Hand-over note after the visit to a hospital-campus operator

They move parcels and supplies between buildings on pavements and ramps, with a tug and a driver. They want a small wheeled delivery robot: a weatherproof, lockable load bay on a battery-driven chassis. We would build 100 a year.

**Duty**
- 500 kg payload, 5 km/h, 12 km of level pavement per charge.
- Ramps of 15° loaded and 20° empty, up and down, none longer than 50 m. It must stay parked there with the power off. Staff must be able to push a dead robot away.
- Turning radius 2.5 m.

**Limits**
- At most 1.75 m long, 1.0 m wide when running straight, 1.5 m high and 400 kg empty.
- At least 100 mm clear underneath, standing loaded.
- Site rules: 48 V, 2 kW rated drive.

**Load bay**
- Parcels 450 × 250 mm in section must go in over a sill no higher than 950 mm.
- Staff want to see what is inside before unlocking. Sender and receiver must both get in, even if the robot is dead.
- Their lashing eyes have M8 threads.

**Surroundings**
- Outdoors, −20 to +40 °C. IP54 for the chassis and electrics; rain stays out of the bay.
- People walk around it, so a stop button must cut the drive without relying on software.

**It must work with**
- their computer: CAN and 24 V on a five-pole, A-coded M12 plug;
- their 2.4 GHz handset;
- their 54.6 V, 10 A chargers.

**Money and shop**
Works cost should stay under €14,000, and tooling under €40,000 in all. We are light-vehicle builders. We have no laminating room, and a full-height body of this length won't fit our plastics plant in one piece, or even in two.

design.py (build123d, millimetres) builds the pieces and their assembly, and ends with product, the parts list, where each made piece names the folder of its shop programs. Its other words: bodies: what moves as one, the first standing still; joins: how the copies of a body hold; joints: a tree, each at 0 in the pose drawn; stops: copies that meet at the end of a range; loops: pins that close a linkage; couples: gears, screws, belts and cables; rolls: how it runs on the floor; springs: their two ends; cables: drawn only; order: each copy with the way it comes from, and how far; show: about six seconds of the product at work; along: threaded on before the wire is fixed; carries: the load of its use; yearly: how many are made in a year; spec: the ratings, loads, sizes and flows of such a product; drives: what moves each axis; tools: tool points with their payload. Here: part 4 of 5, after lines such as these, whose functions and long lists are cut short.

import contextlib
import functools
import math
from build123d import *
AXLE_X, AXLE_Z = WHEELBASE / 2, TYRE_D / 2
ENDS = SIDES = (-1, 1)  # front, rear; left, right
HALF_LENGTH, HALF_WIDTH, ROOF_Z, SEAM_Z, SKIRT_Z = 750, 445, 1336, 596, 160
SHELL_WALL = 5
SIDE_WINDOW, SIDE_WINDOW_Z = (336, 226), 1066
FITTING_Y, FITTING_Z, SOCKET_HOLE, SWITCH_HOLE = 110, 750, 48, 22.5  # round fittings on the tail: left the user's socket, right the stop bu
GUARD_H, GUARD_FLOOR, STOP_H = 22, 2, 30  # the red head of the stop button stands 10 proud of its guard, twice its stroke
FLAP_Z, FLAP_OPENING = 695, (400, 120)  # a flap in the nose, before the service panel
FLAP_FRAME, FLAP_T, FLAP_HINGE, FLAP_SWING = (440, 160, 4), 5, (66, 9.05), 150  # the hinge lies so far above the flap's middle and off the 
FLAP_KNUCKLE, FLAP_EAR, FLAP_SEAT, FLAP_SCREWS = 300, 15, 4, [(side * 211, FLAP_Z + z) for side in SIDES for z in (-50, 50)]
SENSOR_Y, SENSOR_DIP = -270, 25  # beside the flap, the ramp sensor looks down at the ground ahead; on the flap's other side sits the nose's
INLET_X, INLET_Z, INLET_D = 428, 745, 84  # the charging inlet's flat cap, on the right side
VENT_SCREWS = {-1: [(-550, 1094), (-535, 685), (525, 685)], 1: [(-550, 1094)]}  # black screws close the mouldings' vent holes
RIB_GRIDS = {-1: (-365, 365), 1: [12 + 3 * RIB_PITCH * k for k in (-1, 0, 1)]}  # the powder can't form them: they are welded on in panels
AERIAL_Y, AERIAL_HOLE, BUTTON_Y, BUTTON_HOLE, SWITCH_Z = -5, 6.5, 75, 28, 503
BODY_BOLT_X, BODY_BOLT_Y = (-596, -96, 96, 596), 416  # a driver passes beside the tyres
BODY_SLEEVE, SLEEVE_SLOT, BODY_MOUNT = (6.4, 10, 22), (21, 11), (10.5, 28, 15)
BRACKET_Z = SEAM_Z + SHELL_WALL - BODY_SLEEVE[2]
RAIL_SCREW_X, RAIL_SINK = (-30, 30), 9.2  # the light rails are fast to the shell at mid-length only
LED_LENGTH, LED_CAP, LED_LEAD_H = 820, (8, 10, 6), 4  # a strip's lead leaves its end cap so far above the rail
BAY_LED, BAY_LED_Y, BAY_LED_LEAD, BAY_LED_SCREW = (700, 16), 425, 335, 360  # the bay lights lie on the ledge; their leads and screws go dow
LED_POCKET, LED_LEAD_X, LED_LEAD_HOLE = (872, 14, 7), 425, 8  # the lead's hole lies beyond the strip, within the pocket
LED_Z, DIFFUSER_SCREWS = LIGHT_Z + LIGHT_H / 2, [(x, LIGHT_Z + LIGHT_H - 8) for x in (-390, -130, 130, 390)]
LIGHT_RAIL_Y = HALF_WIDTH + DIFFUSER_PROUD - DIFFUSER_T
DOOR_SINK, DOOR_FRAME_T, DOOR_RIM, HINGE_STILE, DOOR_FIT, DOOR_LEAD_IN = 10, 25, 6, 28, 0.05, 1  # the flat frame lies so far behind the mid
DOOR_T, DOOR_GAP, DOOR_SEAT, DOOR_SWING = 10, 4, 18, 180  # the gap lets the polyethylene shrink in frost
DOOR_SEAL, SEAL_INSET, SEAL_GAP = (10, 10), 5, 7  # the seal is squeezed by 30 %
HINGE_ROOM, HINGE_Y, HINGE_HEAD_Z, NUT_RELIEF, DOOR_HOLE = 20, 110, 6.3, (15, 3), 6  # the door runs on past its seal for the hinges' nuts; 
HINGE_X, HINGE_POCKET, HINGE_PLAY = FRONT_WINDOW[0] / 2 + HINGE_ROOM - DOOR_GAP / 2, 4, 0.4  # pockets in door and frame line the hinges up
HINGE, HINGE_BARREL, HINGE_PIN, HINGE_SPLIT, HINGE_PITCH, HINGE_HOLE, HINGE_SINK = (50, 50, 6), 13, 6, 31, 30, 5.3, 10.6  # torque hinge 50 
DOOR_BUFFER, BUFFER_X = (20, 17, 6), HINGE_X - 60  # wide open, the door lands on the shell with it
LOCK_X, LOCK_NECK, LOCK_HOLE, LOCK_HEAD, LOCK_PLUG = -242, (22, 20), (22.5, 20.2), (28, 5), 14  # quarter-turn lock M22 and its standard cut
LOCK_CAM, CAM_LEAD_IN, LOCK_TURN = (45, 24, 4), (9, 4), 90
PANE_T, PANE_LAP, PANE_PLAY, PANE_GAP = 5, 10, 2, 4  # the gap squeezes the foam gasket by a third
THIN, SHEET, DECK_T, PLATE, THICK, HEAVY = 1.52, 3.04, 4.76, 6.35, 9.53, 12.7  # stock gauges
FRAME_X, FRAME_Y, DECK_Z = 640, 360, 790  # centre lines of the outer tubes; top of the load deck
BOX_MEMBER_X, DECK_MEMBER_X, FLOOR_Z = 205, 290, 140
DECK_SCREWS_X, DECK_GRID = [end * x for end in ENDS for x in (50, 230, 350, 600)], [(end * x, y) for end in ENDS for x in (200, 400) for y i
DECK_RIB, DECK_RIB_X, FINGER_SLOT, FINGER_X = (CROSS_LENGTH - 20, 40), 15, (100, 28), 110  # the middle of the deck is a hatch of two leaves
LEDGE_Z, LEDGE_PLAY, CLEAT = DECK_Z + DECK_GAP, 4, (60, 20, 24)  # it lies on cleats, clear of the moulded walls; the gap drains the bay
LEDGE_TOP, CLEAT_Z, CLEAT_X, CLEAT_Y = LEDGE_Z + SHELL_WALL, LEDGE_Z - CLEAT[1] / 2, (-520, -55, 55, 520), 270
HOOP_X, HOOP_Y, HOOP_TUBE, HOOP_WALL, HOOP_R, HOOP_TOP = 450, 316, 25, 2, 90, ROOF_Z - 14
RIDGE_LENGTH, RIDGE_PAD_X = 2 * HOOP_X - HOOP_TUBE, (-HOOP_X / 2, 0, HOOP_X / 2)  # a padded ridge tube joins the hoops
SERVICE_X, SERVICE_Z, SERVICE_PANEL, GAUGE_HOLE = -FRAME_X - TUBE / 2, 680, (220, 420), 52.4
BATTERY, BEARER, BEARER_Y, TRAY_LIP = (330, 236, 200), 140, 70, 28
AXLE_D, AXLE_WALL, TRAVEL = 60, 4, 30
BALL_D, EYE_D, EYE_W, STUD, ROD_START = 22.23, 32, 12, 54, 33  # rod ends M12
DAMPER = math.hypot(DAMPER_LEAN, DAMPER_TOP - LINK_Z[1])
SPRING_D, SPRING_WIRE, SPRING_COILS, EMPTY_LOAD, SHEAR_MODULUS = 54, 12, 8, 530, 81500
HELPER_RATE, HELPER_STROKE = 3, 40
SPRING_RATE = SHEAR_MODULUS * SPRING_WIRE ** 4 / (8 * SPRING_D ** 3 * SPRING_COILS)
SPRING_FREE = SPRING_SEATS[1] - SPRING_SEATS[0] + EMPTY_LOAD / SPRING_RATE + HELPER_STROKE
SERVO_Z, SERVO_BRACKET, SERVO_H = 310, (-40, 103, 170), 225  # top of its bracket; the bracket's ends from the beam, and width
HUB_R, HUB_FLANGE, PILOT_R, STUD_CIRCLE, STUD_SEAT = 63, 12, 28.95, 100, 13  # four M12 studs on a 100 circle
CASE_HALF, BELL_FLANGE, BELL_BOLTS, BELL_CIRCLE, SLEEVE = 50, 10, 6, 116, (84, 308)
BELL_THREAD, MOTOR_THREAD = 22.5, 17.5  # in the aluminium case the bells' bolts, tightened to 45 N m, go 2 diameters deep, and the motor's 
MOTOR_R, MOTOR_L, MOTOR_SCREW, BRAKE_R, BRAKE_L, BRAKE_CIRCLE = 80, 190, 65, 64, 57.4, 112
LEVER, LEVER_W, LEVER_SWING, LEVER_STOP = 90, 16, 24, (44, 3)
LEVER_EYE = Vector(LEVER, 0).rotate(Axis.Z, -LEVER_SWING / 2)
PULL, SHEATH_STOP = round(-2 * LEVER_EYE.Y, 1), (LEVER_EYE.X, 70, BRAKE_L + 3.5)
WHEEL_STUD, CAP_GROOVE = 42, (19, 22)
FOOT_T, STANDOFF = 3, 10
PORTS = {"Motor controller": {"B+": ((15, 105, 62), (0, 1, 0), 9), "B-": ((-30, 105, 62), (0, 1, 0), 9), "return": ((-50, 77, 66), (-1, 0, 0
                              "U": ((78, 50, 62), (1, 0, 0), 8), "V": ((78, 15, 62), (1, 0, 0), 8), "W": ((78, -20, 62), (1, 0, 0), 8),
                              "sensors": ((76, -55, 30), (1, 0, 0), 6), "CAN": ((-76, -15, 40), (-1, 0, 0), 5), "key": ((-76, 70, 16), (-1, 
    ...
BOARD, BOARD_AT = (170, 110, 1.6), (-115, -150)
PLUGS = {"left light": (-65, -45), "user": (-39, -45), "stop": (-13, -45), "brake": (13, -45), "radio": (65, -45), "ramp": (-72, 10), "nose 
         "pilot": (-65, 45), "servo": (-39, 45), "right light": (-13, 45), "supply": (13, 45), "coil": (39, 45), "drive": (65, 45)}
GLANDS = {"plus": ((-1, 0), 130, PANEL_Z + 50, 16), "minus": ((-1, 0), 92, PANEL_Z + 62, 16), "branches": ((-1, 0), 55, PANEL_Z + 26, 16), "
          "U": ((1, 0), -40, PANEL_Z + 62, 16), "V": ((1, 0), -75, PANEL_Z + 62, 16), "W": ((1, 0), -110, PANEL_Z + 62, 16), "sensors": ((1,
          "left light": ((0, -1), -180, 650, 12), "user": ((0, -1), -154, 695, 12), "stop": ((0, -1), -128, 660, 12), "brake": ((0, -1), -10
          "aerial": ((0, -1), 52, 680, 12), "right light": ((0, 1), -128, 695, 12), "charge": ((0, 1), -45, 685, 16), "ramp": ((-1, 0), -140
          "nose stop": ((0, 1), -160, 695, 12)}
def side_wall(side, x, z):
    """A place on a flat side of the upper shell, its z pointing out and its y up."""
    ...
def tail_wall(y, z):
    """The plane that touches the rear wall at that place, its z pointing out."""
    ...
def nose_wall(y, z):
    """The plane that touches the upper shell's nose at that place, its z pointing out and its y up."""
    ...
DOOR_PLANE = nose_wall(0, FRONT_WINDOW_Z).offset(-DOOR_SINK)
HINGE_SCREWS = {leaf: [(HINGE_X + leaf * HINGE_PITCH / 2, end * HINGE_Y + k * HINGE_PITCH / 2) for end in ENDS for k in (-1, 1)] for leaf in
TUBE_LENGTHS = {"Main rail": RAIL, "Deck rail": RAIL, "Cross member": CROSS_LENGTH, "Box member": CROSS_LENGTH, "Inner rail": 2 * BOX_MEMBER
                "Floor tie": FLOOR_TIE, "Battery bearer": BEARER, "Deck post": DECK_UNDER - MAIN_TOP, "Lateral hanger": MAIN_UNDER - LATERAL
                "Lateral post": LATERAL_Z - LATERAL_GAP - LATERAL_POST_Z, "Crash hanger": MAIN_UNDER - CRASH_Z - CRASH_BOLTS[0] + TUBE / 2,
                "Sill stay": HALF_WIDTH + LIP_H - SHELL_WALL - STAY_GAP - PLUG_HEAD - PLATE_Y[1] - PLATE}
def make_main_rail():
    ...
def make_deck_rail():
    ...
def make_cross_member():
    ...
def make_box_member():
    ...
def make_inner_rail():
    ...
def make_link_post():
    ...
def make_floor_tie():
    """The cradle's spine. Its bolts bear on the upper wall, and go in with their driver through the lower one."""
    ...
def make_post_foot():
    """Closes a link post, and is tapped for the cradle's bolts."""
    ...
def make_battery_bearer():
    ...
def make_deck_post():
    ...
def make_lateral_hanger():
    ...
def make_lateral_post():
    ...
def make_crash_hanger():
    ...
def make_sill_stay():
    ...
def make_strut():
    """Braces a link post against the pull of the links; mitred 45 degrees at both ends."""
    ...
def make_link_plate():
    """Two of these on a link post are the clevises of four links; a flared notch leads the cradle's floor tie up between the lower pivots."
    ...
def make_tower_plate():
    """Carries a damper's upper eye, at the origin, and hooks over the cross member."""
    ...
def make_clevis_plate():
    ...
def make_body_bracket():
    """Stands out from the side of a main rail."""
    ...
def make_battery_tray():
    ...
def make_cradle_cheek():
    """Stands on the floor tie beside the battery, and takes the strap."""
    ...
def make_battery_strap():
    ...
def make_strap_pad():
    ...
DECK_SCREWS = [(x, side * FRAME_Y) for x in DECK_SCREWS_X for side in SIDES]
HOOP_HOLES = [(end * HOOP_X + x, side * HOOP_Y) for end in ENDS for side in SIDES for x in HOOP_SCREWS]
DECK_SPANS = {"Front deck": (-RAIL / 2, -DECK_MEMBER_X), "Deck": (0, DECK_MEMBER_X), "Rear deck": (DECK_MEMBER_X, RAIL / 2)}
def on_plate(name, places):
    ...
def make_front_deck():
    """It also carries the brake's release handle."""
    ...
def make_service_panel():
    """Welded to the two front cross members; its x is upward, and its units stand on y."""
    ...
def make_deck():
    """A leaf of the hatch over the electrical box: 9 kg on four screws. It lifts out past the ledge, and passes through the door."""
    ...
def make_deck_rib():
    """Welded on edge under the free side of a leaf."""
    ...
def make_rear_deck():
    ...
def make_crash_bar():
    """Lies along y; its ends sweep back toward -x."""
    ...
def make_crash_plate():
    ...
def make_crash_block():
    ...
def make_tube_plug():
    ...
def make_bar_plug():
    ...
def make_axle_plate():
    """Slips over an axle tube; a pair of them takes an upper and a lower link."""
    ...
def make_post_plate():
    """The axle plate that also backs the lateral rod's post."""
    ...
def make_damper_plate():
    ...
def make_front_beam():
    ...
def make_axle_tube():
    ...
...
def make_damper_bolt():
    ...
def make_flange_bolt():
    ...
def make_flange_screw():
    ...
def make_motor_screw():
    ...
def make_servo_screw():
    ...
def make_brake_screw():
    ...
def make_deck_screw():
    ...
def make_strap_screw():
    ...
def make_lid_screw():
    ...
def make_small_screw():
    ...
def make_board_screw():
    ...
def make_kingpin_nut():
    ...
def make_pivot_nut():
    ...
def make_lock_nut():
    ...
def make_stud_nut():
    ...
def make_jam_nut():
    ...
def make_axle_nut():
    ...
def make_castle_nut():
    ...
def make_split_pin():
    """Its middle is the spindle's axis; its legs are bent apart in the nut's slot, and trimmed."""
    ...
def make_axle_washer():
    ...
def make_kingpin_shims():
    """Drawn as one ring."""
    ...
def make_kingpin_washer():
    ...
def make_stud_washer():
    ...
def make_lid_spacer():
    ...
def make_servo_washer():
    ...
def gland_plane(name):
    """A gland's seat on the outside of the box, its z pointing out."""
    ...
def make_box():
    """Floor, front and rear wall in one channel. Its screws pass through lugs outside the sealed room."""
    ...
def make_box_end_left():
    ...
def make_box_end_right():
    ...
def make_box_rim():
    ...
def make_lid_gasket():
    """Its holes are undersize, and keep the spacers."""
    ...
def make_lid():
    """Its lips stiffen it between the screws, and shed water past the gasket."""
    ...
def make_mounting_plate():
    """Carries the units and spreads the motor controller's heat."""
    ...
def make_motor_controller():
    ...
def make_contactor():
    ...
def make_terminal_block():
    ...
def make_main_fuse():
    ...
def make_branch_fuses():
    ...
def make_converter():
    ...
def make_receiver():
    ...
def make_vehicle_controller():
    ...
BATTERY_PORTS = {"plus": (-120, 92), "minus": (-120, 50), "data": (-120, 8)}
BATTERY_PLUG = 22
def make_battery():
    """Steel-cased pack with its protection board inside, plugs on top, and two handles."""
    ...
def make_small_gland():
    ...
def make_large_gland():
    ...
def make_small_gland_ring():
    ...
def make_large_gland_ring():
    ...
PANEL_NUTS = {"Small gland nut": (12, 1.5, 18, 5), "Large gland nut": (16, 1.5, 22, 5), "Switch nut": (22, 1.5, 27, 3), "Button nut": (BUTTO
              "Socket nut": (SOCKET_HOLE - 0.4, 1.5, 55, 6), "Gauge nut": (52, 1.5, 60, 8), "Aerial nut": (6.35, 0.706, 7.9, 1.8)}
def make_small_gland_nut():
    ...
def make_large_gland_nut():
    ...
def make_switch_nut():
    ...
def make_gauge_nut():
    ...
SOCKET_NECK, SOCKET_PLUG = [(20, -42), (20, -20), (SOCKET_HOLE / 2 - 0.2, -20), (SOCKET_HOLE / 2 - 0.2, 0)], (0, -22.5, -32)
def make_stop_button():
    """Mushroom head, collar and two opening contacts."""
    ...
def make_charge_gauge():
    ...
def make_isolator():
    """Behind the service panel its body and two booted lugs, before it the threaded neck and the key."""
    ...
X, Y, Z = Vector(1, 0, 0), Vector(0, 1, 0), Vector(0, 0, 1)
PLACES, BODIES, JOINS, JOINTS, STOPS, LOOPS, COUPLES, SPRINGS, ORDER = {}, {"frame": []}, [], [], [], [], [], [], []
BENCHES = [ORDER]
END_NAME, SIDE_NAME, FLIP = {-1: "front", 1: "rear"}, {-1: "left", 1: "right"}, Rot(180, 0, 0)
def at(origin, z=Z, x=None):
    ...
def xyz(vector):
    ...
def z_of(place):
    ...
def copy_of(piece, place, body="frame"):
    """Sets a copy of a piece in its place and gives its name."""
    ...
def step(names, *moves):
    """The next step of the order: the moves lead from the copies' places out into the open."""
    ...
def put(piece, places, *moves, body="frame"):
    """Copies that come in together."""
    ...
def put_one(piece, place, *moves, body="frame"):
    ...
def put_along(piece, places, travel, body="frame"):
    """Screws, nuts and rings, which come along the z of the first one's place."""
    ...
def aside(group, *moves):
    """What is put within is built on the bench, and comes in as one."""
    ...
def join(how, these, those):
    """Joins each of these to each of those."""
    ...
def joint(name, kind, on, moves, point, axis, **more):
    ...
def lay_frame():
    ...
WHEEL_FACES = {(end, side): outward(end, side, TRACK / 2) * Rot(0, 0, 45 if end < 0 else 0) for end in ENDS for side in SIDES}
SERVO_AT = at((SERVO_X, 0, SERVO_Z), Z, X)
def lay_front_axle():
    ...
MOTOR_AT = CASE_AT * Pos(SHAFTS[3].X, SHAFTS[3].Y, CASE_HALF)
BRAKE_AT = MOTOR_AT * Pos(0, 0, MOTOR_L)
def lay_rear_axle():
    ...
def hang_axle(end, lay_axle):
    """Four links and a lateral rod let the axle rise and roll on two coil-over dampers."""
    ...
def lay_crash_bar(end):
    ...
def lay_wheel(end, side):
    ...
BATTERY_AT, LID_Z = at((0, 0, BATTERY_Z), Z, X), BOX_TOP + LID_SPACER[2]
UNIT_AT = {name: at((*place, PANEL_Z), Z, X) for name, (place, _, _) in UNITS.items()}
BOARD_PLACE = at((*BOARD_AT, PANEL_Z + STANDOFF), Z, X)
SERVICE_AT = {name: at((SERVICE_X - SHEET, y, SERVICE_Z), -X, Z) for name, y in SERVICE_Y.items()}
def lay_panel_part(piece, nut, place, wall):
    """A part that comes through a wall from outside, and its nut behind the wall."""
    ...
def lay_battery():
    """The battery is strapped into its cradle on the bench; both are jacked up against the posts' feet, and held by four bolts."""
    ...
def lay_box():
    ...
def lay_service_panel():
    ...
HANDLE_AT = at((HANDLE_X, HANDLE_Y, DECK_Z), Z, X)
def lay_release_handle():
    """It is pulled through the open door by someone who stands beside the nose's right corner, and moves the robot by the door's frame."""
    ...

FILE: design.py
def lay_deck():
    for name, turn, group in (("Front deck", 0, "front deck plate"), ("Rear deck", 0, "rear deck plate"), ("Deck", 0, "rear leaf"), ("Deck", 180, "front leaf")):
        place = Location((0, 0, DECK_Z - DECK_T), (0, 0, turn))
        with aside(group, 100 * Z):
            plate = put_one(name, place)
            join("weld", put_along("Weld nut", [place * at((x, y, 0), -Z) for x, y in on_plate(name, DECK_GRID + HOOP_HOLES)], 20), plate)
            if name == "Deck":
                join("weld", put_one("Deck rib", place * at((DECK_RIB_X, 0, 0), X, Y), -50 * Z), plate)
            if name == "Front deck":
                lay_release_handle()
    put_along("Deck screw", [at((x, y, DECK_Z)) for x, y in DECK_SCREWS], 30)
    with aside("roof frame", 60 * Z):
        ridge = put_one("Ridge tube", at((-RIDGE_LENGTH / 2, 0, HOOP_TOP - HOOP_TUBE / 2), X, Z))
        hoops = {end: put_one("Hoop", at((end * HOOP_X, 0, DECK_Z + PLATE), Z, X), end * 60 * X) for end in ENDS}
        for end, hoop in hoops.items():
            join("weld", ridge, hoop)
            join("weld", put("Hoop foot", [at((end * HOOP_X, side * HOOP_Y, DECK_Z), Z, X) for side in SIDES], -30 * Z), hoop)
        for end, hoop in hoops.items():
            join("glue", put_along("Hoop pad", [at((end * HOOP_X, 0, HOOP_TOP), Z, Y)], 30), hoop)
        join("glue", put_along("Hoop pad", [at((x, 0, HOOP_TOP), Z, X) for x in RIDGE_PAD_X], 30), ridge)
    put_along("Flange screw", [at((x, y, DECK_Z + PLATE)) for x, y in HOOP_HOLES], 30)

# ---------------------------------------------------------------- body
AERIAL_AT, BUTTON_AT = tail_wall(AERIAL_Y, SWITCH_Z).location, tail_wall(BUTTON_Y, SWITCH_Z).location
SOCKET_AT, GUARD_AT = (tail_wall(side * FITTING_Y, FITTING_Z).location for side in SIDES)
STOP_AT, INLET_AT = GUARD_AT * Pos(0, 0, GUARD_FLOOR), side_wall(1, INLET_X, INLET_Z).location
SENSOR_AT, DOOR_AT = nose_wall(SENSOR_Y, FLAP_Z).location, DOOR_PLANE.location
NOSE_GUARD_AT = nose_wall(-SENSOR_Y, FLAP_Z).location
NOSE_STOP_AT = NOSE_GUARD_AT * Pos(0, 0, GUARD_FLOOR)


def lay_cleat(piece, wall, gap, welded_to):
    """Pushed up under the ledge and out against the wall, wherever the moulding left that; the gap is a curved wall's rise behind it."""
    inward = -Vector(wall.z_dir.X, wall.z_dir.Y, 0).normalized()
    place = at(wall.origin - wall.z_dir * (SHELL_WALL + gap), inward, Z.cross(inward))
    join("weld", put_one(piece, Pos(0, 0, CLEAT_Z - place.position.Z) * place, 60 * inward, -300 * Z), welded_to)


def lay_upper_mouldings():
    """The ledge goes in tilted at the open side; a jig holds it and both mouldings from the seam's face for the extruder welds."""
    shell = put_one("Upper shell", Location())
    join("weld", put_one("Door frame", DOOR_AT, -60 * z_of(DOOR_AT), 750 * Y), shell)  # all round, watertight
    lay_side_pane(shell)
    ledge = put_one("Bay ledge", at((0, 0, LEDGE_Z), Z, X), 800 * Y)
    BENCHES[-1][-1]["turn"] = {"at": [0, 0, LEDGE_Z], "axis": xyz(Y), "angle": -12}
    panel = put_one("Side panel", Location(), 160 * Y)
    join("weld", shell, panel)
    for side, moulding in zip(SIDES, (shell, panel)):
        for x in CLEAT_X:
            lay_cleat("Ledge cleat", side_wall(side, x, CLEAT_Z), 0, [moulding, ledge])
        lay_cleat("Ledge cleat", tail_wall(side * CLEAT_Y, CLEAT_Z), 0.07, [shell, ledge])
        lay_cleat("Nose cleat", nose_wall(side * CLEAT_Y, CLEAT_Z), 0.09, [shell, ledge])
        ribs = [at((x, side * (HALF_WIDTH - SHELL_WALL), 0), -side * Y, side * X) for x in RIB_GRIDS[side]]
        join("weld", put("Wall ribs", ribs, -150 * side * Y, -700 * Z), moulding)


def lay_fitting_screws(heads, grip, inward):
    """Screws through a fitting and the polyethylene behind it, with washers and lock nuts; what lies inside the shell comes through its open bottom."""
    for head in heads:
        for piece, place in (("Fitting screw", head), ("Fitting washer", head * Pos(0, 0, -grip) * FLIP), ("Fitting nut", head * Pos(0, 0, -grip - 0.8) * FLIP)):
            outside = z_of(place).get_angle(inward) > 120
            put_one(piece, place, 20 * z_of(place), *([] if outside else [100 * inward, -300 * Z]))


def lay_flap():
    place = nose_wall(0, FLAP_Z).location
    frame, flap = step([copy_of("Flap frame", place), copy_of("Flap", place, "flap")], 60 * z_of(place))
    lay_fitting_screws([nose_wall(*screw).location * Pos(0, 0, FLAP_SEAT) for screw in FLAP_SCREWS], FLAP_SEAT + SHELL_WALL, X)
    joint("flap", "hinge", "frame", "flap", (place * Pos(0, *FLAP_HINGE)).position, Y, range=[0, FLAP_SWING], holds_by=[flap, frame])
    STOPS.extend({"joint": "flap", "at": angle, "between": [flap, frame]} for angle in (0, FLAP_SWING))


def lay_side_pane(shell):
    place = side_wall(-1, 0, SIDE_WINDOW_Z).location * Pos(0, 0, -SHELL_WALL)
    with aside("side window", 850 * Y):
        frame = put_one("Pane frame", place)
        pane = put_along("Side pane", [place * Pos(0, 0, -PANE_GAP - PANE_T)], 30)
        join("glue", put_along("Pane gasket", [place * Pos(0, 0, -PANE_GAP)], 30), pane)  # self-adhesive
    join("weld", frame, shell)


def lay_hinge_screws(piece, leaf, grip, body, *way_in):
    """Screws from outside; behind the grip, washers and lock nuts, which turn with a screw that is tampered with. No threadlocker: it cracks polycarbonate."""
    places = [DOOR_AT * Pos(x, y) for x, y in HINGE_SCREWS[leaf]]
    put_along(piece, [place * Pos(0, 0, HINGE_HEAD_Z - HINGE_POCKET) for place in places], 50, body)
    for fastener, depth in (("Hinge washer", grip), ("Hinge nut", grip + 1)):
        put(fastener, [place * Pos(0, 0, -depth) * FLIP for place in places], -20 * z_of(DOOR_AT), *way_in, body=body)


def lay_door():
    """It swings to the left, away from the kerb, and stays where it is put. The key, captive while the lock is open, serves as its knob."""
    out, hinges, lock = z_of(DOOR_AT), [DOOR_AT * Pos(HINGE_X, end * HINGE_Y, -HINGE_POCKET) for end in ENDS], DOOR_AT * Pos(LOCK_X, 0)
    from_below = 200 * X, -700 * Z
    with aside("door", 80 * out):
        door = put_one("Door", DOOR_AT, body="door")
        for place in hinges:
            leaves = step([copy_of("Hinge moving leaf", place, "door"), copy_of("Hinge fixed leaf", place)], 30 * out)
        lay_hinge_screws("Door screw", -1, DOOR_T, "door")
        barrel = put_one("Lock barrel", lock, 50 * out, body="door")
        put_along("Switch nut", [lock * Pos(0, 0, -DOOR_T) * FLIP], 40, "door")
        seal = put_one("Door seal", DOOR_AT * Pos(0, 0, -DOOR_T), -50 * out, body="door")
        buffer = put_one("Door buffer", DOOR_AT * Pos(BUFFER_X, 0) * FLIP, 30 * out, body="door")
        join("glue", [seal, buffer], door)  # both self-adhesive
    lay_hinge_screws("Hinge screw", 1, DOOR_FRAME_T, "frame", *from_below)
    cam = put_one("Lock cam", lock, -50 * out, *from_below, body="door cam")
    joint("door", "hinge", "frame", "door", (DOOR_AT * Pos(HINGE_X, 0, HINGE_BARREL / 2 - HINGE_POCKET)).position, DOOR_PLANE.y_dir, range=[0, DOOR_SWING], after={"door lock": LOCK_TURN}, holds_by=leaves)
    joint("door lock", "hinge", "door", "door cam", lock.position, out, range=[0, LOCK_TURN], holds_by=[cam, barrel])
    STOPS.extend([{"joint": "door", "at": 0, "between": [seal, "Door frame-1"]}, {"joint": "door", "at": DOOR_SWING, "between": [buffer, "Upper shell-1"]}])


def lay_vent_screws(side):
    outside = [side_wall(side, x, z).location for x, z in VENT_SCREWS[side]]
    inside = [place * Pos(0, 0, -SHELL_WALL) * FLIP for place in outside]
    for fastener, places, moves in (("Vent screw", outside, [30 * side * Y]), ("Lock nut", inside, [-200 * side * Y, -600 * Z])):
        put("Vent washer", places, *moves)
        put(fastener, [place * Pos(0, 0, 1.6) for place in places], *moves)


def lay_body():
    seats = [at((x, side * BODY_BOLT_Y, BRACKET_Z)) for side in SIDES for x in BODY_BOLT_X]
    for k, mount in enumerate(put_along("Body mount", seats, 20), 1):
        join("glue", mount, f"Body bracket-{k}")
    with aside("lower body", 1250 * Z):
        put_one("Lower body", Location())
        lay_panel_part("Aerial", "Aerial nut", AERIAL_AT, SHELL_WALL + 0.02)
        lay_panel_part("On button", "Button nut", BUTTON_AT, SHELL_WALL + 0.04)
    put_along("Body sleeve", seats, 30)
    with aside("upper shell", 800 * Z):
        lay_upper_mouldings()
        for side in SIDES:
            out = side * Y
            with aside(SIDE_NAME[side] + " light rail", -150 * out, -100 * Z):
                rail = put_one("Light rail", at((0, side * LIGHT_RAIL_Y, SEAM_Z + SHELL_WALL), Z, -side * X))
                for nut, places in (("Rail nut", BODY_BOLT_X), ("Clinch nut", RAIL_SCREW_X)):
                    join("press", put_along(nut, [at((x, side * BODY_BOLT_Y, SEAM_Z + SHELL_WALL + SHEET)) for x in places], 60), rail)  # clinched
                join("press", put_along("Cable bush", [at((-side * LED_LEAD_X, side * (LIGHT_RAIL_Y - SHEET), LED_Z), -out)], 20), rail)
            put_along("Rail screw", [at((x, side * BODY_BOLT_Y, SEAM_Z), -Z) for x in RAIL_SCREW_X], 30)
            back = at((0, side * LIGHT_RAIL_Y, 0), out, -side * X)
            join("glue", put_along("LED strip", [back * Pos(0, LED_Z)], 40), rail)
            put_along("Diffuser " + SIDE_NAME[side], [back], 40)
            put_along("Diffuser screw", [back * Pos(x, z, -SHEET) * FLIP for x, z in DIFFUSER_SCREWS], 60)
            lay_vent_screws(side)
            light = at((0, side * BAY_LED_Y, LEDGE_TOP), Z, -side * X)
            put_one("Bay LED strip", light, 5 * Z, -150 * out, -400 * Z)
            lay_fitting_screws([light * Pos(end * BAY_LED_SCREW, 0, FOOT_T) for end in ENDS], FOOT_T + SHELL_WALL, -out)
        lay_panel_part("Socket", "Socket nut", SOCKET_AT, SHELL_WALL + 0.08)
        lay_panel_part("Charge inlet", "Socket nut", INLET_AT, SHELL_WALL)
        put_along("Stop guard", [GUARD_AT], 40)
        lay_panel_part("Stop button", "Switch nut", STOP_AT, GUARD_FLOOR + SHELL_WALL + 0.02)
        put_along("Stop guard", [NOSE_GUARD_AT], 40)
        lay_panel_part("Stop button", "Switch nut", NOSE_STOP_AT, GUARD_FLOOR + SHELL_WALL + 0.05)
        lay_panel_part("Ramp sensor", "Button nut", SENSOR_AT, SHELL_WALL + 0.06)
        lay_flap()
        lay_door()
    put_along("Body screw", [seat * Pos(0, 0, -PLATE) * FLIP for seat in seats], 45)


lay_frame()
hang_axle(-1, lay_front_axle)
hang_axle(1, lay_rear_axle)
for end in ENDS:
    lay_crash_bar(end)
lay_battery()
lay_box()
lay_service_panel()
lay_deck()
for end, side in WHEEL_FACES:
    lay_wheel(end, side)
lay_body()


# ================================================================ the pieces
def made(material, finish, *names, **more):
    return {name: {"folder": name.lower().replace(" ", "_"), "material": material, "finish": finish, **more} for name in names}


def bought(sold_as, material, finish, grams, **more):
    """The parts of one unit, with the grams of each."""
    return {name: {"bought": sold_as, "material": material, "finish": finish, "grams": weight, **more} for name, weight in grams.items()}


def thread(male, d, pitch, start, end):
    return {"male": male, "d": d, "pitch": pitch, "from": xyz(start), "to": xyz(end)}


def neck(d, pitch, length):
    return [thread(True, d, pitch, (0, 0, 0), (0, 0, -length))]


def nut_neck(nut, length):
    return neck(*PANEL_NUTS[nut][:2], length)


def on_circle(diameter, count, z):
    return [Vector(diameter / 2, 0, z).rotate(Axis.Z, 30 + 360 / count * k) for k in range(count)]


STANDARD = {"Flange bolt": "ISO4017 M10x30", "Flange screw": "ISO4762 M8x20", "Motor screw": "ISO4762 M8x25", "Servo screw": "ISO4762 M8x30", "Brake screw": "ISO4762 M6x70", "Body screw": "ISO4762 M6x40", "Deck screw": "ISO7380 M6x20",
            "Cradle bolt": "ISO4762 M8x25", "Strap screw": "ISO7380 M6x10", "Lid screw": "ISO7380 M4x12", "Diffuser screw": "ISO7380 M3x10",
            "Lock nut": "ISO7040 M8", "Stud nut": "ISO7040 M6", "Stud washer": "ISO7089 M6", "Wheel washer": "ISO7089 M12",
            "Fitting screw": "ISO7380 M4x16", "Fitting washer": "ISO7089 M4", "Fitting nut": "ISO10511 M4",
            "Hinge screw": "ISO10642 M5x35", "Door screw": "ISO10642 M5x20", "Hinge washer": "ISO7089 M5", "Hinge nut": "ISO7040 M5", "Door buffer": "FOOT 20x6",
            "Small screw": "ISO7380 M4x10", "Rail screw": "ISO10642 M4x12", "Board screw": "ISO7380 M3x6", "Kingpin nut": "ISO7040 M16", "Pivot nut": "ISO7040 M12",
            "Jam nut": "ISO4035 M12", "Axle nut": "ISO4035 M20x1.5", "Axle washer": "ISO7089 M20", "Kingpin washer": "ISO7089 M16",
            "Wheel nut": "DIN1587 M12", "Clinch nut": "CLINCH M4", "Rail nut": "CLINCH M6"}
REDUCER = "axle reducer 50:1, three helical stages with bevel differential, oil-filled and sealed, 800 N m"
DAMPER_NAME = (f"coil-over damper {DAMPER:.0f} between eyes, {2 * TRAVEL} stroke, main spring {SPRING_RATE:.0f} N/mm, wire {SPRING_WIRE}, {SPRING_COILS:g} active coils, "
               f"helper {HELPER_RATE} N/mm, together free length {SPRING_FREE:.0f}")
BRAKE = "spring-applied brake 11 N m, 24 V 30 W, 128 x 57.4, flange, IP65, with self-returning cable release and its switch"
RELEASE = f"pull handle, not locking, {PULL:.0f} stroke, with its Bowden cable"
FLAP = f"service flap {FLAP_FRAME[0]} x {FLAP_FRAME[1]} in its frame, with torque hinge, snap catch and seal, IP54"
DOOR_HINGE = "torque hinge 50 x 50, right, 1.5 N m, for M5"
DOOR_LOCK = f"quarter-turn cam lock M22, IP65, with its sealing washer, cam {LOCK_CAM[0]} x {LOCK_CAM[2]}, grip {DOOR_FRAME_T}, 2 keys"
MOTOR, SERVO = "brushless synchronous motor 48 V 2 kW 3000 rpm, 12 N m for 3 minutes, 16 N m for one, with encoder and thermistor", "steering servo 48 V 150 W, planetary gearbox 700:1, absolute encoder, RS-485"
ROD_END = "rod end M12, male, with spacers, 19 kN"
WHEEL = "alloy wheel 12 x 2.75, 4 on 100, with tubeless 8-ply cargo tyre 100/80-12, 400 kg at 25 km/h"
PIECES = {
    **made("HDPE", "#1b1c2e plastic", "Upper shell", "Side panel", inside="#1010e0 plastic"),
    **made("HDPE", "#1010e0 plastic", "Wall ribs", "Pane frame"),
    **made("HDPE", "#1b1c2e plastic", "Door frame"),
    **made("PC", "clear", "Door", "Side pane"),  # UV-protected sheet
    **made("HDPE", "white plastic", "Lower body"),
    **made("HDPE", "#d4dcff plastic", "Bay ledge", "Ledge cleat", "Nose cleat"),
    **made("acrylic", "#d4dcff plastic", "Diffuser left", "Diffuser right"),
    **made("mild steel S235", "black paint", *TUBE_LENGTHS, "Strut", "Link plate", "Post foot", "Service panel", "Tower plate", "Clevis plate", "Body bracket", "Battery tray", "Cradle cheek", "Battery strap", "Crash bar", "Crash plate", "Crash block",
           "Axle plate", "Post plate", "Damper plate", "Front beam", "Axle tube", "Servo bracket", "Axle bell", "Bearing housing"),
    **made("mild steel S235", "light grey paint", "Hoop", "Hoop foot", "Ridge tube"),
    **made("structural steel S355", "black paint", *DECK_SPANS, "Deck rib", "Knuckle", "Steering arm"),
    **made("structural steel S700MC", "black paint", "Fork"),  # of a make that may be bent to twice its thickness
    **made("structural steel S355", "zinc steel", "Servo arm", "Link rod", "Tie rod", "Drag link"),
    **made("mild steel S235", "zinc steel", "Light rail"),
    **made("steel DC01", "grey paint", "Box", "Box end left", "Box end right", "Box rim", "Lid"),
    **made("steel C45", "blackened steel", "Front hub", "Rear hub"),
    **made("alloy steel 42CrMo4", "steel", "Kingpin", "Half shaft"),
    **made("aluminium 6061-T6", "aluminium", "Mounting plate"),
    **made("foam", "dark grey foam", "Lid gasket", "Pane gasket", "Strap pad", "Hoop pad"),  # closed-cell EPDM
    **made("FR4", "green plastic", "Vehicle controller"),
    **{name: {"bought": size} for name, size in STANDARD.items()},
    **{name: {"bought": size, "finish": "blackened steel"} for name, size in (("Vent screw", "ISO7380 M8x20"), ("Vent washer", "ISO7089 M8"))},
    **{name: {"bought": f"hexagon bolt ISO 4014 M12 x {length}, 10.9", "material": "bolt steel", "finish": "zinc steel", "threads": [thread(True, 12, 1.75, (0, 0, BOLT_THREAD - length), (0, 0, -length))]}
       for name, length in SHANK_BOLTS.items()},
    **bought("thin castle nut DIN 937 M20 x 1.5", "steel", "zinc steel", {"Castle nut": 46}, threads=[thread(False, 20, 1.5, (0, 0, 0), (0, 0, 10))]),
    **bought("split pin DIN 94 4 x 32", "mild steel", "zinc steel", {"Split pin": 3}, set=True),
    **bought("cone grease nipple DIN 71412 A, M8 x 1", "steel", "zinc steel", {"Grease nipple": 4.4}, threads=neck(8, 1, 5.5)),
    **bought("large washer ISO 7094 M8", "steel", "zinc steel", {"Servo washer": 13}),
    **bought("blind rivet nut M6, reduced head, sheet 0.5-3, steel", "steel", "zinc steel", {"Rivet nut": 3.4}, threads=[thread(False, 6, 1, (0, 0, -8), (0, 0, -14.5))]),
    **bought("hexagon weld nut DIN 929 M8", "mild steel S235", "black paint", {"Weld nut": 6}, threads=[thread(False, 8, 1.25, (0, 0, -0.9), (0, 0, 6.5))]),
    **bought("weld stud M6 x 20, ISO 13918 PT, steel 4.8, copper plated", "mild steel S235", "copper", {"Weld stud": 3.7}, threads=[thread(True, 6, 1, (0, 0, 2), (0, 0, 20))]),
    **bought("round spacer M6 x 22, outside 10", "steel", "zinc steel", {"Body sleeve": 8}),
    **bought(f"self-adhesive rubber ring {BODY_MOUNT[0]} x {BODY_MOUNT[1]}, free length {BODY_MOUNT[2]}, 40 Shore A", "rubber EPDM", "black rubber", {"Body mount": 8}),
    **bought("pack of shim rings DIN 988 20 x 28, 0.1 to 2 thick", "steel", "steel", {"Kingpin shims": 7}),
    **bought("round spacer M4 x 4, outside 8", "aluminium", "aluminium", {"Lid spacer": 0.4}),
    **bought("cable bush for an 8 mm hole, bore 4.6", "rubber EPDM", "black rubber", {"Cable bush": 0.3}),
    **bought("ribbed tube plug 40 x 40 x 3", "polyethylene", "black plastic", {"Tube plug": 9}),
    **bought("ribbed tube plug, round 38 x 3", "polyethylene", "black plastic", {"Bar plug": 6}),
    **bought(ROD_END, "steel", "zinc steel", {"Rod end": 59}, threads=[thread(True, 12, 1.75, (0, 0, STUD - 33), (0, 0, STUD))]),
    **bought(ROD_END, "bearing steel", "chrome", {"Rod end ball": 48, "Steering ball": 37}),
    **bought(DAMPER_NAME, "steel", "black paint", {"Damper body": 750}),
    **bought(DAMPER_NAME, "steel", "chrome", {"Damper rod": 420, "Damper ball": 48}),
    **bought(DAMPER_NAME, "spring steel", "red paint", {"Coil spring": 1650}),
    **bought("wrapped composite bush 20 x 23 x 25, with grease pockets", "steel with bronze and acetal lining", "steel", {"Kingpin bush": 19}),
    **bought("kingpin thrust bearing 51104", "bearing steel 100Cr6", "steel", {"Thrust race": 24, "Thrust washer": 15}),
    **bought("kingpin dust seal 34 x 43 x 10", "rubber NBR", "black rubber", {"Kingpin seal": 4}),
    **bought("taper roller bearing 32006, 30 x 55 x 17", "bearing steel 100Cr6", "steel", {"Inner cup": 56, "Inner cone": 114}),
    **bought("taper roller bearing 32005, 25 x 47 x 15", "bearing steel 100Cr6", "steel", {"Outer cup": 38, "Outer cone": 72}),
    **bought("ball bearing 6206-2RS, 30 x 62 x 16", "bearing steel 100Cr6", "steel", {"Axle bearing outer": 135, "Axle bearing inner": 65}),
    **bought("rotary shaft seal 45 x 62 x 8, type AS, nbr", "rubber NBR", "black rubber", {"Hub seal": 25}),
    **bought("bore circlip DIN 472 62 x 2", "spring steel", "blackened steel", {"Circlip": 11}, flexible=True),
    **bought("parallel key DIN6885 A 8 x 7 x 40", "steel C45", "steel", {"Hub key": 17}),
    **bought("grease cap 47", "steel", "zinc steel", {"Grease cap": 35}),
    **bought(f"knurled wheel stud M12 x {WHEEL_STUD}", "bolt steel", "blackened steel", {"Wheel stud": 45}, threads=[thread(True, 12, 1.75, (0, 0, HUB_FLANGE), (0, 0, WHEEL_STUD))]),
    **bought(WHEEL, "aluminium A356", "aluminium", {"Rim": 4300}),
    **bought(WHEEL, "rubber", "black rubber", {"Tyre": 4600}),
    **bought("wheel centre cap 58", "ABS", "chrome", {"Centre cap": 25}),
    **bought(SERVO, "aluminium", "dark grey paint", {"Servo case": 5200}),
    **bought(SERVO, "steel", "steel", {"Servo output": 500}, threads=[thread(False, 8, 1.25, (0, 0, SERVO_SHOULDER - HEAVY + 0.5), (0, 0, SERVO_SHOULDER - HEAVY + 20.5))]),
    **bought(REDUCER, "aluminium", "aluminium", {"Gear case": 5250},
             threads=[*[thread(False, 10, 1.5, p, p - BELL_THREAD * side * Z) for side in SIDES for p in on_circle(BELL_CIRCLE, BELL_BOLTS, side * CASE_HALF)],
                      *[thread(False, 8, 1.25, (x, y, CASE_HALF), (x, y, CASE_HALF - MOTOR_THREAD)) for x, y in MOTOR_HOLES]]),
    **bought(REDUCER, "case-hardened steel", "steel", {"Differential": 3900, "Side gear": 280, "Slow layshaft": 1700, "Fast layshaft": 680, "Input pinion": 80}),
    **bought(MOTOR, "aluminium", "aluminium", {"Motor stator": 9500}, threads=[thread(False, 6, 1, p, p - 16 * Z) for p in on_circle(BRAKE_CIRCLE, 3, MOTOR_L)]),
    **bought(MOTOR, "steel", "steel", {"Motor rotor": 4200}),
    **bought(BRAKE, "steel", "blackened steel", {"Brake body": 3250, "Brake disc": 250, "Brake lever": 100}),
    **bought(RELEASE, "steel", "zinc steel", {"Release guide": 80}, threads=neck(16, 1.5, 15)),
    **bought(RELEASE, "steel", "yellow plastic", {"Release handle": 60}),
    **bought(FLAP, "ASA", "#1b1c2e plastic", {"Flap frame": 200, "Flap": 250}),
    **bought(DOOR_HINGE, "zinc die-cast", "black powder coated", {"Hinge fixed leaf": 71, "Hinge moving leaf": 49}),
    **bought(DOOR_LOCK, "zinc die-cast", "black powder coated", {"Lock barrel": 50}, threads=nut_neck("Switch nut", 22)),
    **bought(DOOR_LOCK, "steel", "zinc steel", {"Lock cam": 60}),
    **bought(f"self-adhesive hollow D seal {DOOR_SEAL[0]} x {DOOR_SEAL[1]}, closed-cell EPDM sponge, 40 N/m at 30 %, joined to a ring", "foam", "black rubber", {"Door seal": 45}),
    **bought("battery LiFePO4 48 V 40 Ah, sealed to IP67, with protection board, fuse and thermistor", "steel", "black paint", {"Battery": 22000}),
    **bought("motor controller 48 V, 120 A for a minute, 90 A for 3, CAN, precharged from its key input", "aluminium", "aluminium", {"Motor controller": 1700}),
    **bought("fuse 100 A 80 V in a panel holder, IP67, with terminal boots", "PA6", "black plastic", {"Main fuse": 140}),
    **bought("blade fuse panel 58 V, 15 A, 7.5 A, 5 A and 3 A, IP67, with terminal boots", "PA6", "black plastic", {"Branch fuses": 150}),
    **bought("two-pole contactor 48 V 150 A, coil 24 V 6 W", "PA6", "black plastic", {"Contactor": 520}),
    **bought("terminal block 60 V 32 A, 8 ways and a return bar", "PA6", "grey plastic", {"Terminal block": 170}),
    **bought("converter 48 V to 24 V 10 A, with enable input", "aluminium", "aluminium", {"Converter": 280}),
    **bought("radio receiver 2.4 GHz, S.BUS, 5 V", "ABS", "black plastic", {"Receiver": 15}),
    **bought("battery isolator switch 48 V 200 A, IP67, with terminal boots", "PA6", "red plastic", {"Isolator": 190}, threads=[thread(True, 22, 1.5, (0, 0, 0), (0, 0, 9))]),
    **bought("emergency stop button 22 mm, 40 mm mushroom head, twist release, 2 NC, IP65, for panels to 8", "PA6", "red plastic", {"Stop button": 70}, threads=nut_neck("Switch nut", 15)),
    **bought("guard collar for a 22 mm stop button, 92 across", "PA6", "black plastic", {"Stop guard": 55}),
    **bought("charge display 52 mm, 48 V, IP65", "ABS", "black plastic", {"Charge gauge": 70}, threads=nut_neck("Gauge nut", 30)),
    **bought("latching push switch 28 mm, 60 V 5 A, IP65", "stainless steel", "chrome", {"On button": 55}, threads=nut_neck("Button nut", 18)),
    **bought("multi-zone time-of-flight ground sensor, 4 m, 45 degree field, 5 V 0.1 A, UART, IP67", "PA6", "#1b1c2e plastic", {"Ramp sensor": 30}, threads=nut_neck("Button nut", 18)),
    **bought("CAN socket M12, A-coded, 5 poles, 30 V 4 A, under a flip cap, IP67", "PA6", "black plastic", {"Socket": 130}, threads=nut_neck("Socket nut", 20)),
    **bought("charging inlet M25, 2 poles and a pilot, touch-proof, 60 V 16 A, under a flat cap, IP67", "PA6", "#1b1c2e plastic", {"Charge inlet": 110}, threads=nut_neck("Socket nut", 20)),
    **bought("whip aerial 2.4 GHz on an SMA bulkhead", "TPE", "black plastic", {"Aerial": 22}, threads=nut_neck("Aerial nut", 14)),
    **bought(f"LED strip 24 V 8 W, blue, IP65, self-adhesive, {LED_LENGTH} long", "FR4", "#3050ff plastic", {"LED strip": 35}),
    **bought(f"LED strip 24 V 7 W, blue, IP65, in a corner profile with feet, {BAY_LED[0]} long", "aluminium", "#3050ff plastic", {"Bay LED strip": 150}),
    **bought("cable gland M12 x 1.5, IP68", "PA6", "black plastic", {"Small gland": 4}, threads=nut_neck("Small gland nut", 7)),
    **bought("sealing ring for a gland M12", "rubber NBR", "black rubber", {"Small gland ring": 0.1}),
    **bought("sealing ring for a gland M16", "rubber NBR", "black rubber", {"Large gland ring": 0.1}),
    **bought("cable gland M16 x 1.5, IP68", "PA6", "black plastic", {"Large gland": 7}, threads=nut_neck("Large gland nut", 7)),
    **bought("hexagon standoff M3 x 10, male 6", "brass", "brass", {"Standoff": 2}, threads=[*neck(3, 0.5, 6), thread(False, 3, 0.5, (0, 0, STANDOFF), (0, 0, STANDOFF - 7))]),
    **{name: {"bought": f"panel nut {d:g} x {pitch:g}", "material": "PA6" if height > 4 else "brass", "finish": "black plastic" if height > 4 else "brass", "threads": [thread(False, d, pitch, (0, 0, 0), (0, 0, height))]}
       for name, (d, pitch, _, height) in PANEL_NUTS.items()},
}


# ================================================================ cables
# Rails:  48 V, 100 A fuse: battery (with its own fuse) > isolator > main fuse > the contactor's first pole > motor controller (120 A peak), 16 mm2 both ways.
#         48 V branches: main fuse > branch fuses, 16 mm2; from there 4 x 1.5 mm2 to the terminal block in the box, and on in 1.5 mm2:
#           7.5 A > the contactor's second pole > steering servo, which so has no way to the motor controller's precharge;
#           5 A > converter;
#           3 A > on button > the motor controller's key input, which precharges it, and the converter's enable input: switched off, neither draws;
#           15 A < charging inlet, 54.6 V 10 A.
#         The branches return to the terminal block's bar, and from that by 4 mm2 to the stud B-.
#         24 V, self-resetting 5 A fuse on the board (3.8 A drawn): converter > vehicle controller.   5 V and 3.3 V, 0.5 A: made on that board.
# Drive motor: phases U, V, W (10 mm2) and one cable for encoder and thermistor, from the motor controller; this takes CAN from the board.
# Servo: power from the terminal block; its driver and encoder are inside it, and take RS-485 from the board.
# Brake (1.25 A), contactor coil (0.25 A) and each side's two LED strips (0.63 A): low-side outputs of the board. 24 V clamps quench both coils.
# Stop buttons on tail and nose: in series through the board's tracks, their contacts feed the brake and the coil, so either cuts both drives and closes the brake without software. The board opens both
#   too, at the radio's stop switch, on loss of the radio or CAN, and when the ramp sensor finds something in the way.
# Interlocks: the board doesn't drive while the charger's plug earths the inlet's pilot, or the brake's hand release opens its switch.
# Receiver: 5 V and S.BUS from the board, coaxial cable to the aerial.   Socket on the tail: the user's CAN, and 24 V behind a self-resetting 1.5 A fuse and a diode.
# Gauge: data and 5 V from the battery's protection board, which limits them to 0.1 A.   Ramp sensor: 5 V and a serial line from the board.
# Cables are tied to the frame every 150, those to the shells part at plugs, and the release cable unhooks at its guide; ties and plugs are not drawn
CABLES = []


def cable(d, colour, first, *way):
    """From terminal to terminal. A station is (body, point, direction); a plain point is a corner, bent at 3.5 diameters."""
    points = [Vector(stop[1] if isinstance(stop[0], str) else stop) for stop in (first, *way)]
    through = [first]
    for stop, before, point, after in zip(way[:-1], points, points[1:], points[2:]):
        if isinstance(stop[0], str):
            through.append(stop)
        else:
            coming, going = (point - before).normalized(), (after - point).normalized()
            reach = 3.5 * d * math.tan(math.radians(coming.get_angle(going)) / 2)
            through += [("frame", point - coming * reach, coming), ("frame", point + going * reach, going)]
    body, point, out = way[-1]
    through.append((body, point, -Vector(out)))
    CABLES.append({"d": d, "finish": colour + " rubber", "through": [[body, xyz(point), xyz(Vector(heading).normalized())] for body, point, heading in through]})


def terminal(place, tip, out=Z, body="frame"):
    plane = Plane(place)
    return body, plane.from_local_coords(Vector(tip)), plane.from_local_coords(Vector(out)) - plane.origin


def port(unit_name, name):
    return terminal((UNIT_AT | SERVICE_AT)[unit_name], *PORTS[unit_name][name][:2])


def plug(name):
    return terminal(BOARD_PLACE, (*PLUGS[name], BOARD[2]))


def pole(name):
    return terminal(BATTERY_AT, (*BATTERY_PORTS[name], BATTERY[2] + BATTERY_PLUG))


def over(station, z):
    return station[1].X, station[1].Y, z


def behind(station, x):
    return x, station[1].Y, station[1].Z


def arch(d, colour, first, z, last):
    """A cable between two terminals that both point up."""
    cable(d, colour, first, over(first, z), over(last, z), last)


def by_gland(name, distance):
    """A point on a gland's axis, so far outside the wall."""
    return tuple(gland_plane(name).from_local_coords((0, 0, distance)))

def rising(name, first=None):
    """From a terminal, or else the board's plug of that name, up to the height of its gland."""
    first = first or plug(name)
    return first, over(first, GLANDS[name][2])


def to_motor(d, name, first):
    """Out of the box, over the cross member, and in a free bow down to the moving axle."""
    last = terminal(MOTOR_AT, MOTOR_PORTS[name], Y, "rear axle")
    _, (x, y, z), _ = last
    cable(d, "orange" if d > 7 else "black", first, ("frame", by_gland(name, 25), X), ("frame", (x - 50, y, GLANDS[name][2]), X), ("rear axle", (x + 25, y, z + 80), -X - 1.5 * Z), last)


def to_servo(name, side):
    """A bow over the servo, which follows the axle."""
    last = terminal(SERVO_AT, (*SERVO_PLUGS[name], SERVO_H), Z, "front axle")
    _, (x, y, z), _ = last
    return ("frame", by_gland("servo power" if side > 0 else "servo", 25), -X), ("front axle", (x - 22, y, z + 60), X - 1.3 * Z), last


def wire_supply():
    controller, block = "Motor controller", "Terminal block"
    plus, minus = by_gland("plus", 60), by_gland("minus", 60)
    isolator, fused, feeds, negative = port("Isolator", "in"), port("Main fuse", "out"), port("Branch fuses", "out"), port(controller, "B-")
    cable(9, "red", pole("plus"), over(pole("plus"), 470), (*plus[:2], 470), (*plus[:2], 604), (-450, isolator[1].Y, 604), behind(isolator, -540), isolator)
    for first, x, last in ((port("Isolator", "out"), -560, port("Main fuse", "in")), (port("Main fuse", "branches"), -570, port("Branch fuses", "in"))):
        cable(9, "red", first, behind(first, x), behind(last, x), last)
    cable(9, "red", fused, behind(fused, -520), by_gland("plus", 160), port("Contactor", "in"))
    cable(9, "red", port("Contactor", "out"), port(controller, "B+"))
    cable(9, "black", pole("minus"), over(pole("minus"), 495), (*minus[:2], 495), minus, (negative[1].X, *minus[1:]), negative)
    cable(9, "grey", feeds, behind(feeds, -520), by_gland("branches", 160), port(block, "branches"))
    cable(5, "black", port(block, "return"), over(port(block, "return"), port(controller, "return")[1].Z), port(controller, "return"))
    for name, z in (("servo in", 690), ("servo out", 676)):
        arch(4, "red", port(block, name), z, port("Contactor", name))
    cable(6, "black", *rising("servo power", port(block, "servo")), *to_servo("power", 1))
    cable(5, "grey", port(block, "key"), port(controller, "key"))
    cable(6, "grey", port(block, "converter"), port("Converter", "in"))
    arch(5, "grey", port("Converter", "out"), 665, plug("supply"))
    inlet, (_, y, z) = terminal(INLET_AT, SOCKET_PLUG, -Y), by_gland("charge", 55)
    cable(8, "red", *rising("charge", port(block, "charge")), by_gland("charge", 55), (INLET_X, y, z), over(inlet, z), inlet)
    for name in MOTOR_PORTS:
        to_motor(PORTS[controller][name][2], name, port(controller, name))


def wire_signals():
    arch(4, "grey", plug("coil"), 703, port("Contactor", "coil"))
    arch(4, "grey", plug("pilot"), 682, port("Terminal block", "pilot"))
    arch(4, "grey", plug("radio"), 645, port("Receiver", "signal"))
    bus = port("Motor controller", "CAN")
    cable(5, "violet", plug("drive"), over(plug("drive"), bus[1].Z), bus)
    cable(5, "violet", *rising("servo"), by_gland("servo", -35), *to_servo("data", -1))
    gauge = terminal(SERVICE_AT["Charge gauge"], (0, 0, -40), -Z)
    cable(4, "grey", pole("data"), over(pole("data"), 450), (-245, -110, 450), (-245, -110, 605), (-540, -110, 605), (-540, -110, SERVICE_Z), behind(gauge, -540), gauge)
    sensor = terminal(SENSOR_AT, (0, 0, -30), -Z)
    cable(4, "grey", *rising("ramp"), by_gland("ramp", 60), tuple(sensor[1] + 200 * sensor[2]), sensor)
    brake = terminal(BRAKE_AT, BRAKE_PORT, Y, "rear axle")
    _, (x, y, z), _ = brake
    cable(5, "black", *rising("brake"), by_gland("brake", 42), ("frame", (x - 90, *by_gland("brake", 42)[1:]), X), ("rear axle", (x + 20, y, z + 90), -X - 1.5 * Z), brake)
    aerial, button = terminal(AERIAL_AT, (0, 0, -14), -Z), terminal(BUTTON_AT, (0, 0, -38), -Z)
    for d, name, first, spread, drop, last in ((4, "aerial", port("Receiver", "aerial"), 45, 605, aerial), (5, "on", port("Terminal block", "on"), 58, 590, button)):
        _, y, z = by_gland(name, spread)
        cable(d, "black", *rising(name, first), by_gland(name, spread), (drop, y, z), (drop, y, SWITCH_Z), (drop, last[1].Y, SWITCH_Z), last)
    user, (_, y, z) = terminal(SOCKET_AT, SOCKET_PLUG, -Y), by_gland("user", 45)
    cable(6, "violet", *rising("user"), by_gland("user", 45), (user[1].X, y, z), over(user, z), user)
    stop, (_, y, z) = terminal(STOP_AT, (0, 0, -45), -Z), by_gland("stop", 70)
    back = stop[1] + 24 * stop[2]
    cable(6, "yellow", *rising("stop"), by_gland("stop", 70), (back.X, y, z), (back.X, back.Y, z), tuple(back), stop)
    stop, (_, y, z) = terminal(NOSE_STOP_AT, (0, 0, -45), -Z), by_gland("nose stop", 70)
    back = stop[1] + 50 * stop[2]
    cable(6, "yellow", *rising("nose stop"), by_gland("nose stop", 70), (back.X, y, z), tuple(back), stop)


def wire_lights():
    """Each side's feed ends at the bay light; from its other end a flat lead goes down, and through the rail to the outer strip."""
    for side, spread in zip(SIDES, (45, 70)):
        name, inner, outer = SIDE_NAME[side] + " light", side * (LIGHT_RAIL_Y - 24), side * (LIGHT_RAIL_Y + LED_LEAD_H)
        feed, lead = (("frame", Vector(end * BAY_LED_LEAD, side * BAY_LED_Y, LEDGE_TOP), -Z) for end in (side, -side))
        _, y, z = by_gland(name, spread)
        cable(4, "blue", *rising(name), by_gland(name, spread), (feed[1].X, y, z), over(feed, z), feed)
        cable(1.5, "blue", lead, over(lead, 720), *[(-side * LED_LEAD_X, y, LED_Z) for y in (inner, outer)], ("frame", Vector(-side * LED_LENGTH / 2, outer, LED_Z), -side * X))


def lay_release_cable():
    """Down from the handle, across and along the frame to its last tie at the deck post, and in a free bow to the brake on the moving axle; sheath and wire are drawn as one."""
    stop, eye = terminal(BRAKE_AT, SHEATH_STOP, -Y, "rear axle"), terminal(BRAKE_AT, (LEVER_EYE.X, LEVER_EYE.Y + LEVER_W / 2, SHEATH_STOP[2]), Y, "brake lever")
    _, (x, y, z), _ = stop
    cable(5, "black", terminal(HANDLE_AT, (0, 0, HANDLE_TAIL), -Z, "release handle"), terminal(HANDLE_AT, (0, 0, -55), -Z),
          *[("frame", (-445, across, 590), -Y) for across in (170, -230)], *[("frame", (along, -324, 612), X) for along in (-AXLE_X, DECK_MEMBER_X)],
          ("rear axle", (x - 55, y - 10, z + 220), X - Z), ("rear axle", (x, y, z + 12), -Z), stop, eye)


wire_supply()
wire_signals()
wire_lights()
lay_release_cable()


def copies(piece, name):
    return [place * piece for place in PLACES[name]]


if __name__ == "__main__":
    assembly = Compound(children=[
        *copies(make_main_rail(), "Main rail"),  # Main rail
        *copies(make_cross_member(), "Cross member"),  # Cross member
        *copies(make_box_member(), "Box member"),  # Box member
        *copies(make_inner_rail(), "Inner rail"),  # Inner rail
        *copies(make_link_post(), "Link post"),  # Link post
        *copies(make_post_foot(), "Post foot"),  # Post foot
        *copies(make_strut(), "Strut"),  # Strut
        *copies(make_link_plate(), "Link plate"),  # Link plate
        *copies(make_sill_stay(), "Sill stay"),  # Sill stay
        *copies(make_body_bracket(), "Body bracket"),  # Body bracket
        *copies(make_tower_plate(), "Tower plate"),  # Tower plate
        *copies(make_lateral_hanger(), "Lateral hanger"),  # Lateral hanger
        *copies(make_clevis_plate(), "Clevis plate"),  # Clevis plate
        *copies(make_crash_hanger(), "Crash hanger"),  # Crash hanger
        *copies(make_crash_block(), "Crash block"),  # Crash block
        *copies(make_deck_post(), "Deck post"),  # Deck post
        *copies(make_deck_rail(), "Deck rail"),  # Deck rail
        *copies(make_rivet_nut(), "Rivet nut"),  # Rivet nut
        *copies(make_tube_plug(), "Tube plug"),  # Tube plug
        *copies(make_damper_body(), "Damper body"),  # Damper body
        *copies(make_damper_rod(), "Damper rod"),  # Damper rod
        *copies(make_eye_ball(), "Damper ball"),  # Damper ball
        *copies(make_coil_spring(), "Coil spring"),  # Coil spring
        *copies(make_pivot_bolt(), "Pivot bolt"),  # Pivot bolt
        *copies(make_pivot_nut(), "Pivot nut"),  # Pivot nut
        *copies(make_link_rod(), "Link rod"),  # Link rod
        *copies(make_jam_nut(), "Jam nut"),  # Jam nut
        *copies(make_rod_end(), "Rod end"),  # Rod end
        *copies(make_eye_ball(), "Rod end ball"),  # Rod end ball
        *copies(make_front_beam(), "Front beam"),  # Front beam
        *copies(make_servo_bracket(), "Servo bracket"),  # Servo bracket
        *copies(make_axle_plate(), "Axle plate"),  # Axle plate
        *copies(make_damper_plate(), "Damper plate"),  # Damper plate
        *copies(make_fork(), "Fork"),  # Fork
        *copies(make_knuckle(), "Knuckle"),  # Knuckle
        *copies(make_steering_arm(), "Steering arm"),  # Steering arm
        *copies(make_kingpin_bush(), "Kingpin bush"),  # Kingpin bush
        *copies(make_thrust_race(), "Thrust race"),  # Thrust race
        *copies(make_thrust_washer(), "Thrust washer"),  # Thrust washer
        *copies(make_kingpin_seal(), "Kingpin seal"),  # Kingpin seal
        *copies(make_axle_washer(), "Axle washer"),  # Axle washer
        *copies(make_kingpin_shims(), "Kingpin shims"),  # Kingpin shims
        *copies(make_kingpin(), "Kingpin"),  # Kingpin
        *copies(make_kingpin_washer(), "Kingpin washer"),  # Kingpin washer
        *copies(make_kingpin_nut(), "Kingpin nut"),  # Kingpin nut
        *copies(make_grease_nipple(), "Grease nipple"),  # Grease nipple
        *copies(make_front_hub(), "Front hub"),  # Front hub
        *copies(make_wheel_stud(), "Wheel stud"),  # Wheel stud
        *copies(make_inner_cup(), "Inner cup"),  # Inner cup
        *copies(make_inner_cone(), "Inner cone"),  # Inner cone
        *copies(make_hub_seal(), "Hub seal"),  # Hub seal
        *copies(make_outer_cup(), "Outer cup"),  # Outer cup
        *copies(make_outer_cone(), "Outer cone"),  # Outer cone
        *copies(make_castle_nut(), "Castle nut"),  # Castle nut
        *copies(make_split_pin(), "Split pin"),  # Split pin
        *copies(make_axle_nut(), "Axle nut"),  # Axle nut
        *copies(make_grease_cap(), "Grease cap"),  # Grease cap
        *copies(make_post_plate(), "Post plate"),  # Post plate
        *copies(make_lateral_post(), "Lateral post"),  # Lateral post
        *copies(make_servo_arm(), "Servo arm"),  # Servo arm
        *copies(make_servo_case(), "Servo case"),  # Servo case
        *copies(make_servo_output(), "Servo output"),  # Servo output
        *copies(make_servo_screw(), "Servo screw"),  # Servo screw
        *copies(make_lock_nut(), "Lock nut"),  # Lock nut
        *copies(make_servo_washer(), "Servo washer"),  # Servo washer
        *copies(make_flange_screw(), "Flange screw"),  # Flange screw
        *copies(make_tie_rod(), "Tie rod"),  # Tie rod
        *copies(make_steering_ball(), "Steering ball"),  # Steering ball
        *copies(make_drag_link(), "Drag link"),  # Drag link
        *copies(make_arm_bolt(), "Arm bolt"),  # Arm bolt
        *copies(make_steering_bolt(), "Steering bolt"),  # Steering bolt
        *copies(make_damper_bolt(), "Damper bolt"),  # Damper bolt
        *copies(make_differential(), "Differential"),  # Differential
        *copies(make_slow_layshaft(), "Slow layshaft"),  # Slow layshaft
        *copies(make_fast_layshaft(), "Fast layshaft"),  # Fast layshaft
        *copies(make_input_pinion(), "Input pinion"),  # Input pinion
        *copies(make_side_gear(), "Side gear"),  # Side gear
        *copies(make_gear_case(), "Gear case"),  # Gear case
        *copies(make_axle_tube(), "Axle tube"),  # Axle tube
        *copies(make_axle_bell(), "Axle bell"),  # Axle bell
        *copies(make_bearing_housing(), "Bearing housing"),  # Bearing housing
        *copies(make_flange_bolt(), "Flange bolt"),  # Flange bolt
        *copies(make_half_shaft(), "Half shaft"),  # Half shaft
        *copies(make_axle_bearing_outer(), "Axle bearing outer"),  # Axle bearing outer
        *copies(make_axle_bearing_inner(), "Axle bearing inner"),  # Axle bearing inner
        *copies(make_circlip(), "Circlip"),  # Circlip
        *copies(make_hub_key(), "Hub key"),  # Hub key
        *copies(make_rear_hub(), "Rear hub"),  # Rear hub
        *copies(make_motor_stator(), "Motor stator"),  # Motor stator
        *copies(make_motor_rotor(), "Motor rotor"),  # Motor rotor
        *copies(make_motor_screw(), "Motor screw"),  # Motor screw
        *copies(make_brake_body(), "Brake body"),  # Brake body
        *copies(make_brake_disc(), "Brake disc"),  # Brake disc
        *copies(make_brake_lever(), "Brake lever"),  # Brake lever
        *copies(make_brake_screw(), "Brake screw"),  # Brake screw
        *copies(make_release_guide(), "Release guide"),  # Release guide
        *copies(make_release_handle(), "Release handle"),  # Release handle
        *copies(make_crash_bar(), "Crash bar"),  # Crash bar
        *copies(make_crash_plate(), "Crash plate"),  # Crash plate
        *copies(make_bar_plug(), "Bar plug"),  # Bar plug
        *copies(make_floor_tie(), "Floor tie"),  # Floor tie
        *copies(make_battery_bearer(), "Battery bearer"),  # Battery bearer
        *copies(make_cradle_cheek(), "Cradle cheek"),  # Cradle cheek
        *copies(make_battery_tray(), "Battery tray"),  # Battery tray
        *copies(make_battery(), "Battery"),  # Battery
        *copies(make_strap_pad(), "Strap pad"),  # Strap pad
        *copies(make_battery_strap(), "Battery strap"),  # Battery strap
        *copies(make_strap_screw(), "Strap screw"),  # Strap screw
        *copies(make_cradle_bolt(), "Cradle bolt"),  # Cradle bolt
        *copies(make_box(), "Box"),  # Box
        *copies(make_weld_stud(), "Weld stud"),  # Weld stud
        *copies(make_box_end_left(), "Box end left"),  # Box end left
        *copies(make_box_end_right(), "Box end right"),  # Box end right
        *copies(make_box_rim(), "Box rim"),  # Box rim
        *copies(make_clinch_nut(), "Clinch nut"),  # Clinch nut
        *copies(make_mounting_plate(), "Mounting plate"),  # Mounting plate
        *copies(make_stud_washer(), "Stud washer"),  # Stud washer
        *copies(make_stud_nut(), "Stud nut"),  # Stud nut
        *copies(make_large_gland_ring(), "Large gland ring"),  # Large gland ring
        *copies(make_large_gland(), "Large gland"),  # Large gland
        *copies(make_large_gland_nut(), "Large gland nut"),  # Large gland nut
        *copies(make_small_gland_ring(), "Small gland ring"),  # Small gland ring
        *copies(make_small_gland(), "Small gland"),  # Small gland
        *copies(make_small_gland_nut(), "Small gland nut"),  # Small gland nut
        *copies(make_motor_controller(), "Motor controller"),  # Motor controller
        *copies(make_main_fuse(), "Main fuse"),  # Main fuse
        *copies(make_contactor(), "Contactor"),  # Contactor
        *copies(make_terminal_block(), "Terminal block"),  # Terminal block
        *copies(make_branch_fuses(), "Branch fuses"),  # Branch fuses
        *copies(make_converter(), "Converter"),  # Converter
        *copies(make_receiver(), "Receiver"),  # Receiver
        *copies(make_small_screw(), "Small screw"),  # Small screw
        *copies(make_standoff(), "Standoff"),  # Standoff
        *copies(make_vehicle_controller(), "Vehicle controller"),  # Vehicle controller
        *copies(make_board_screw(), "Board screw"),  # Board screw
        *copies(make_deck_screw(), "Deck screw"),  # Deck screw
        *copies(make_lid_gasket(), "Lid gasket"),  # Lid gasket
        *copies(make_lid_spacer(), "Lid spacer"),  # Lid spacer
        *copies(make_lid(), "Lid"),  # Lid
        *copies(make_lid_screw(), "Lid screw"),  # Lid screw
        *copies(make_front_deck(), "Front deck"),  # Front deck
        *copies(make_weld_nut(), "Weld nut"),  # Weld nut
        *copies(make_service_panel(), "Service panel"),  # Service panel
        *copies(make_stop_button(), "Stop button"),  # Stop button
        *copies(make_switch_nut(), "Switch nut"),  # Switch nut
        *copies(make_charge_gauge(), "Charge gauge"),  # Charge gauge
        *copies(make_gauge_nut(), "Gauge nut"),  # Gauge nut
        *copies(make_isolator(), "Isolator"),  # Isolator
        *copies(make_deck(), "Deck"),  # Deck
        *copies(make_deck_rib(), "Deck rib"),  # Deck rib
        *copies(make_rear_deck(), "Rear deck"),  # Rear deck
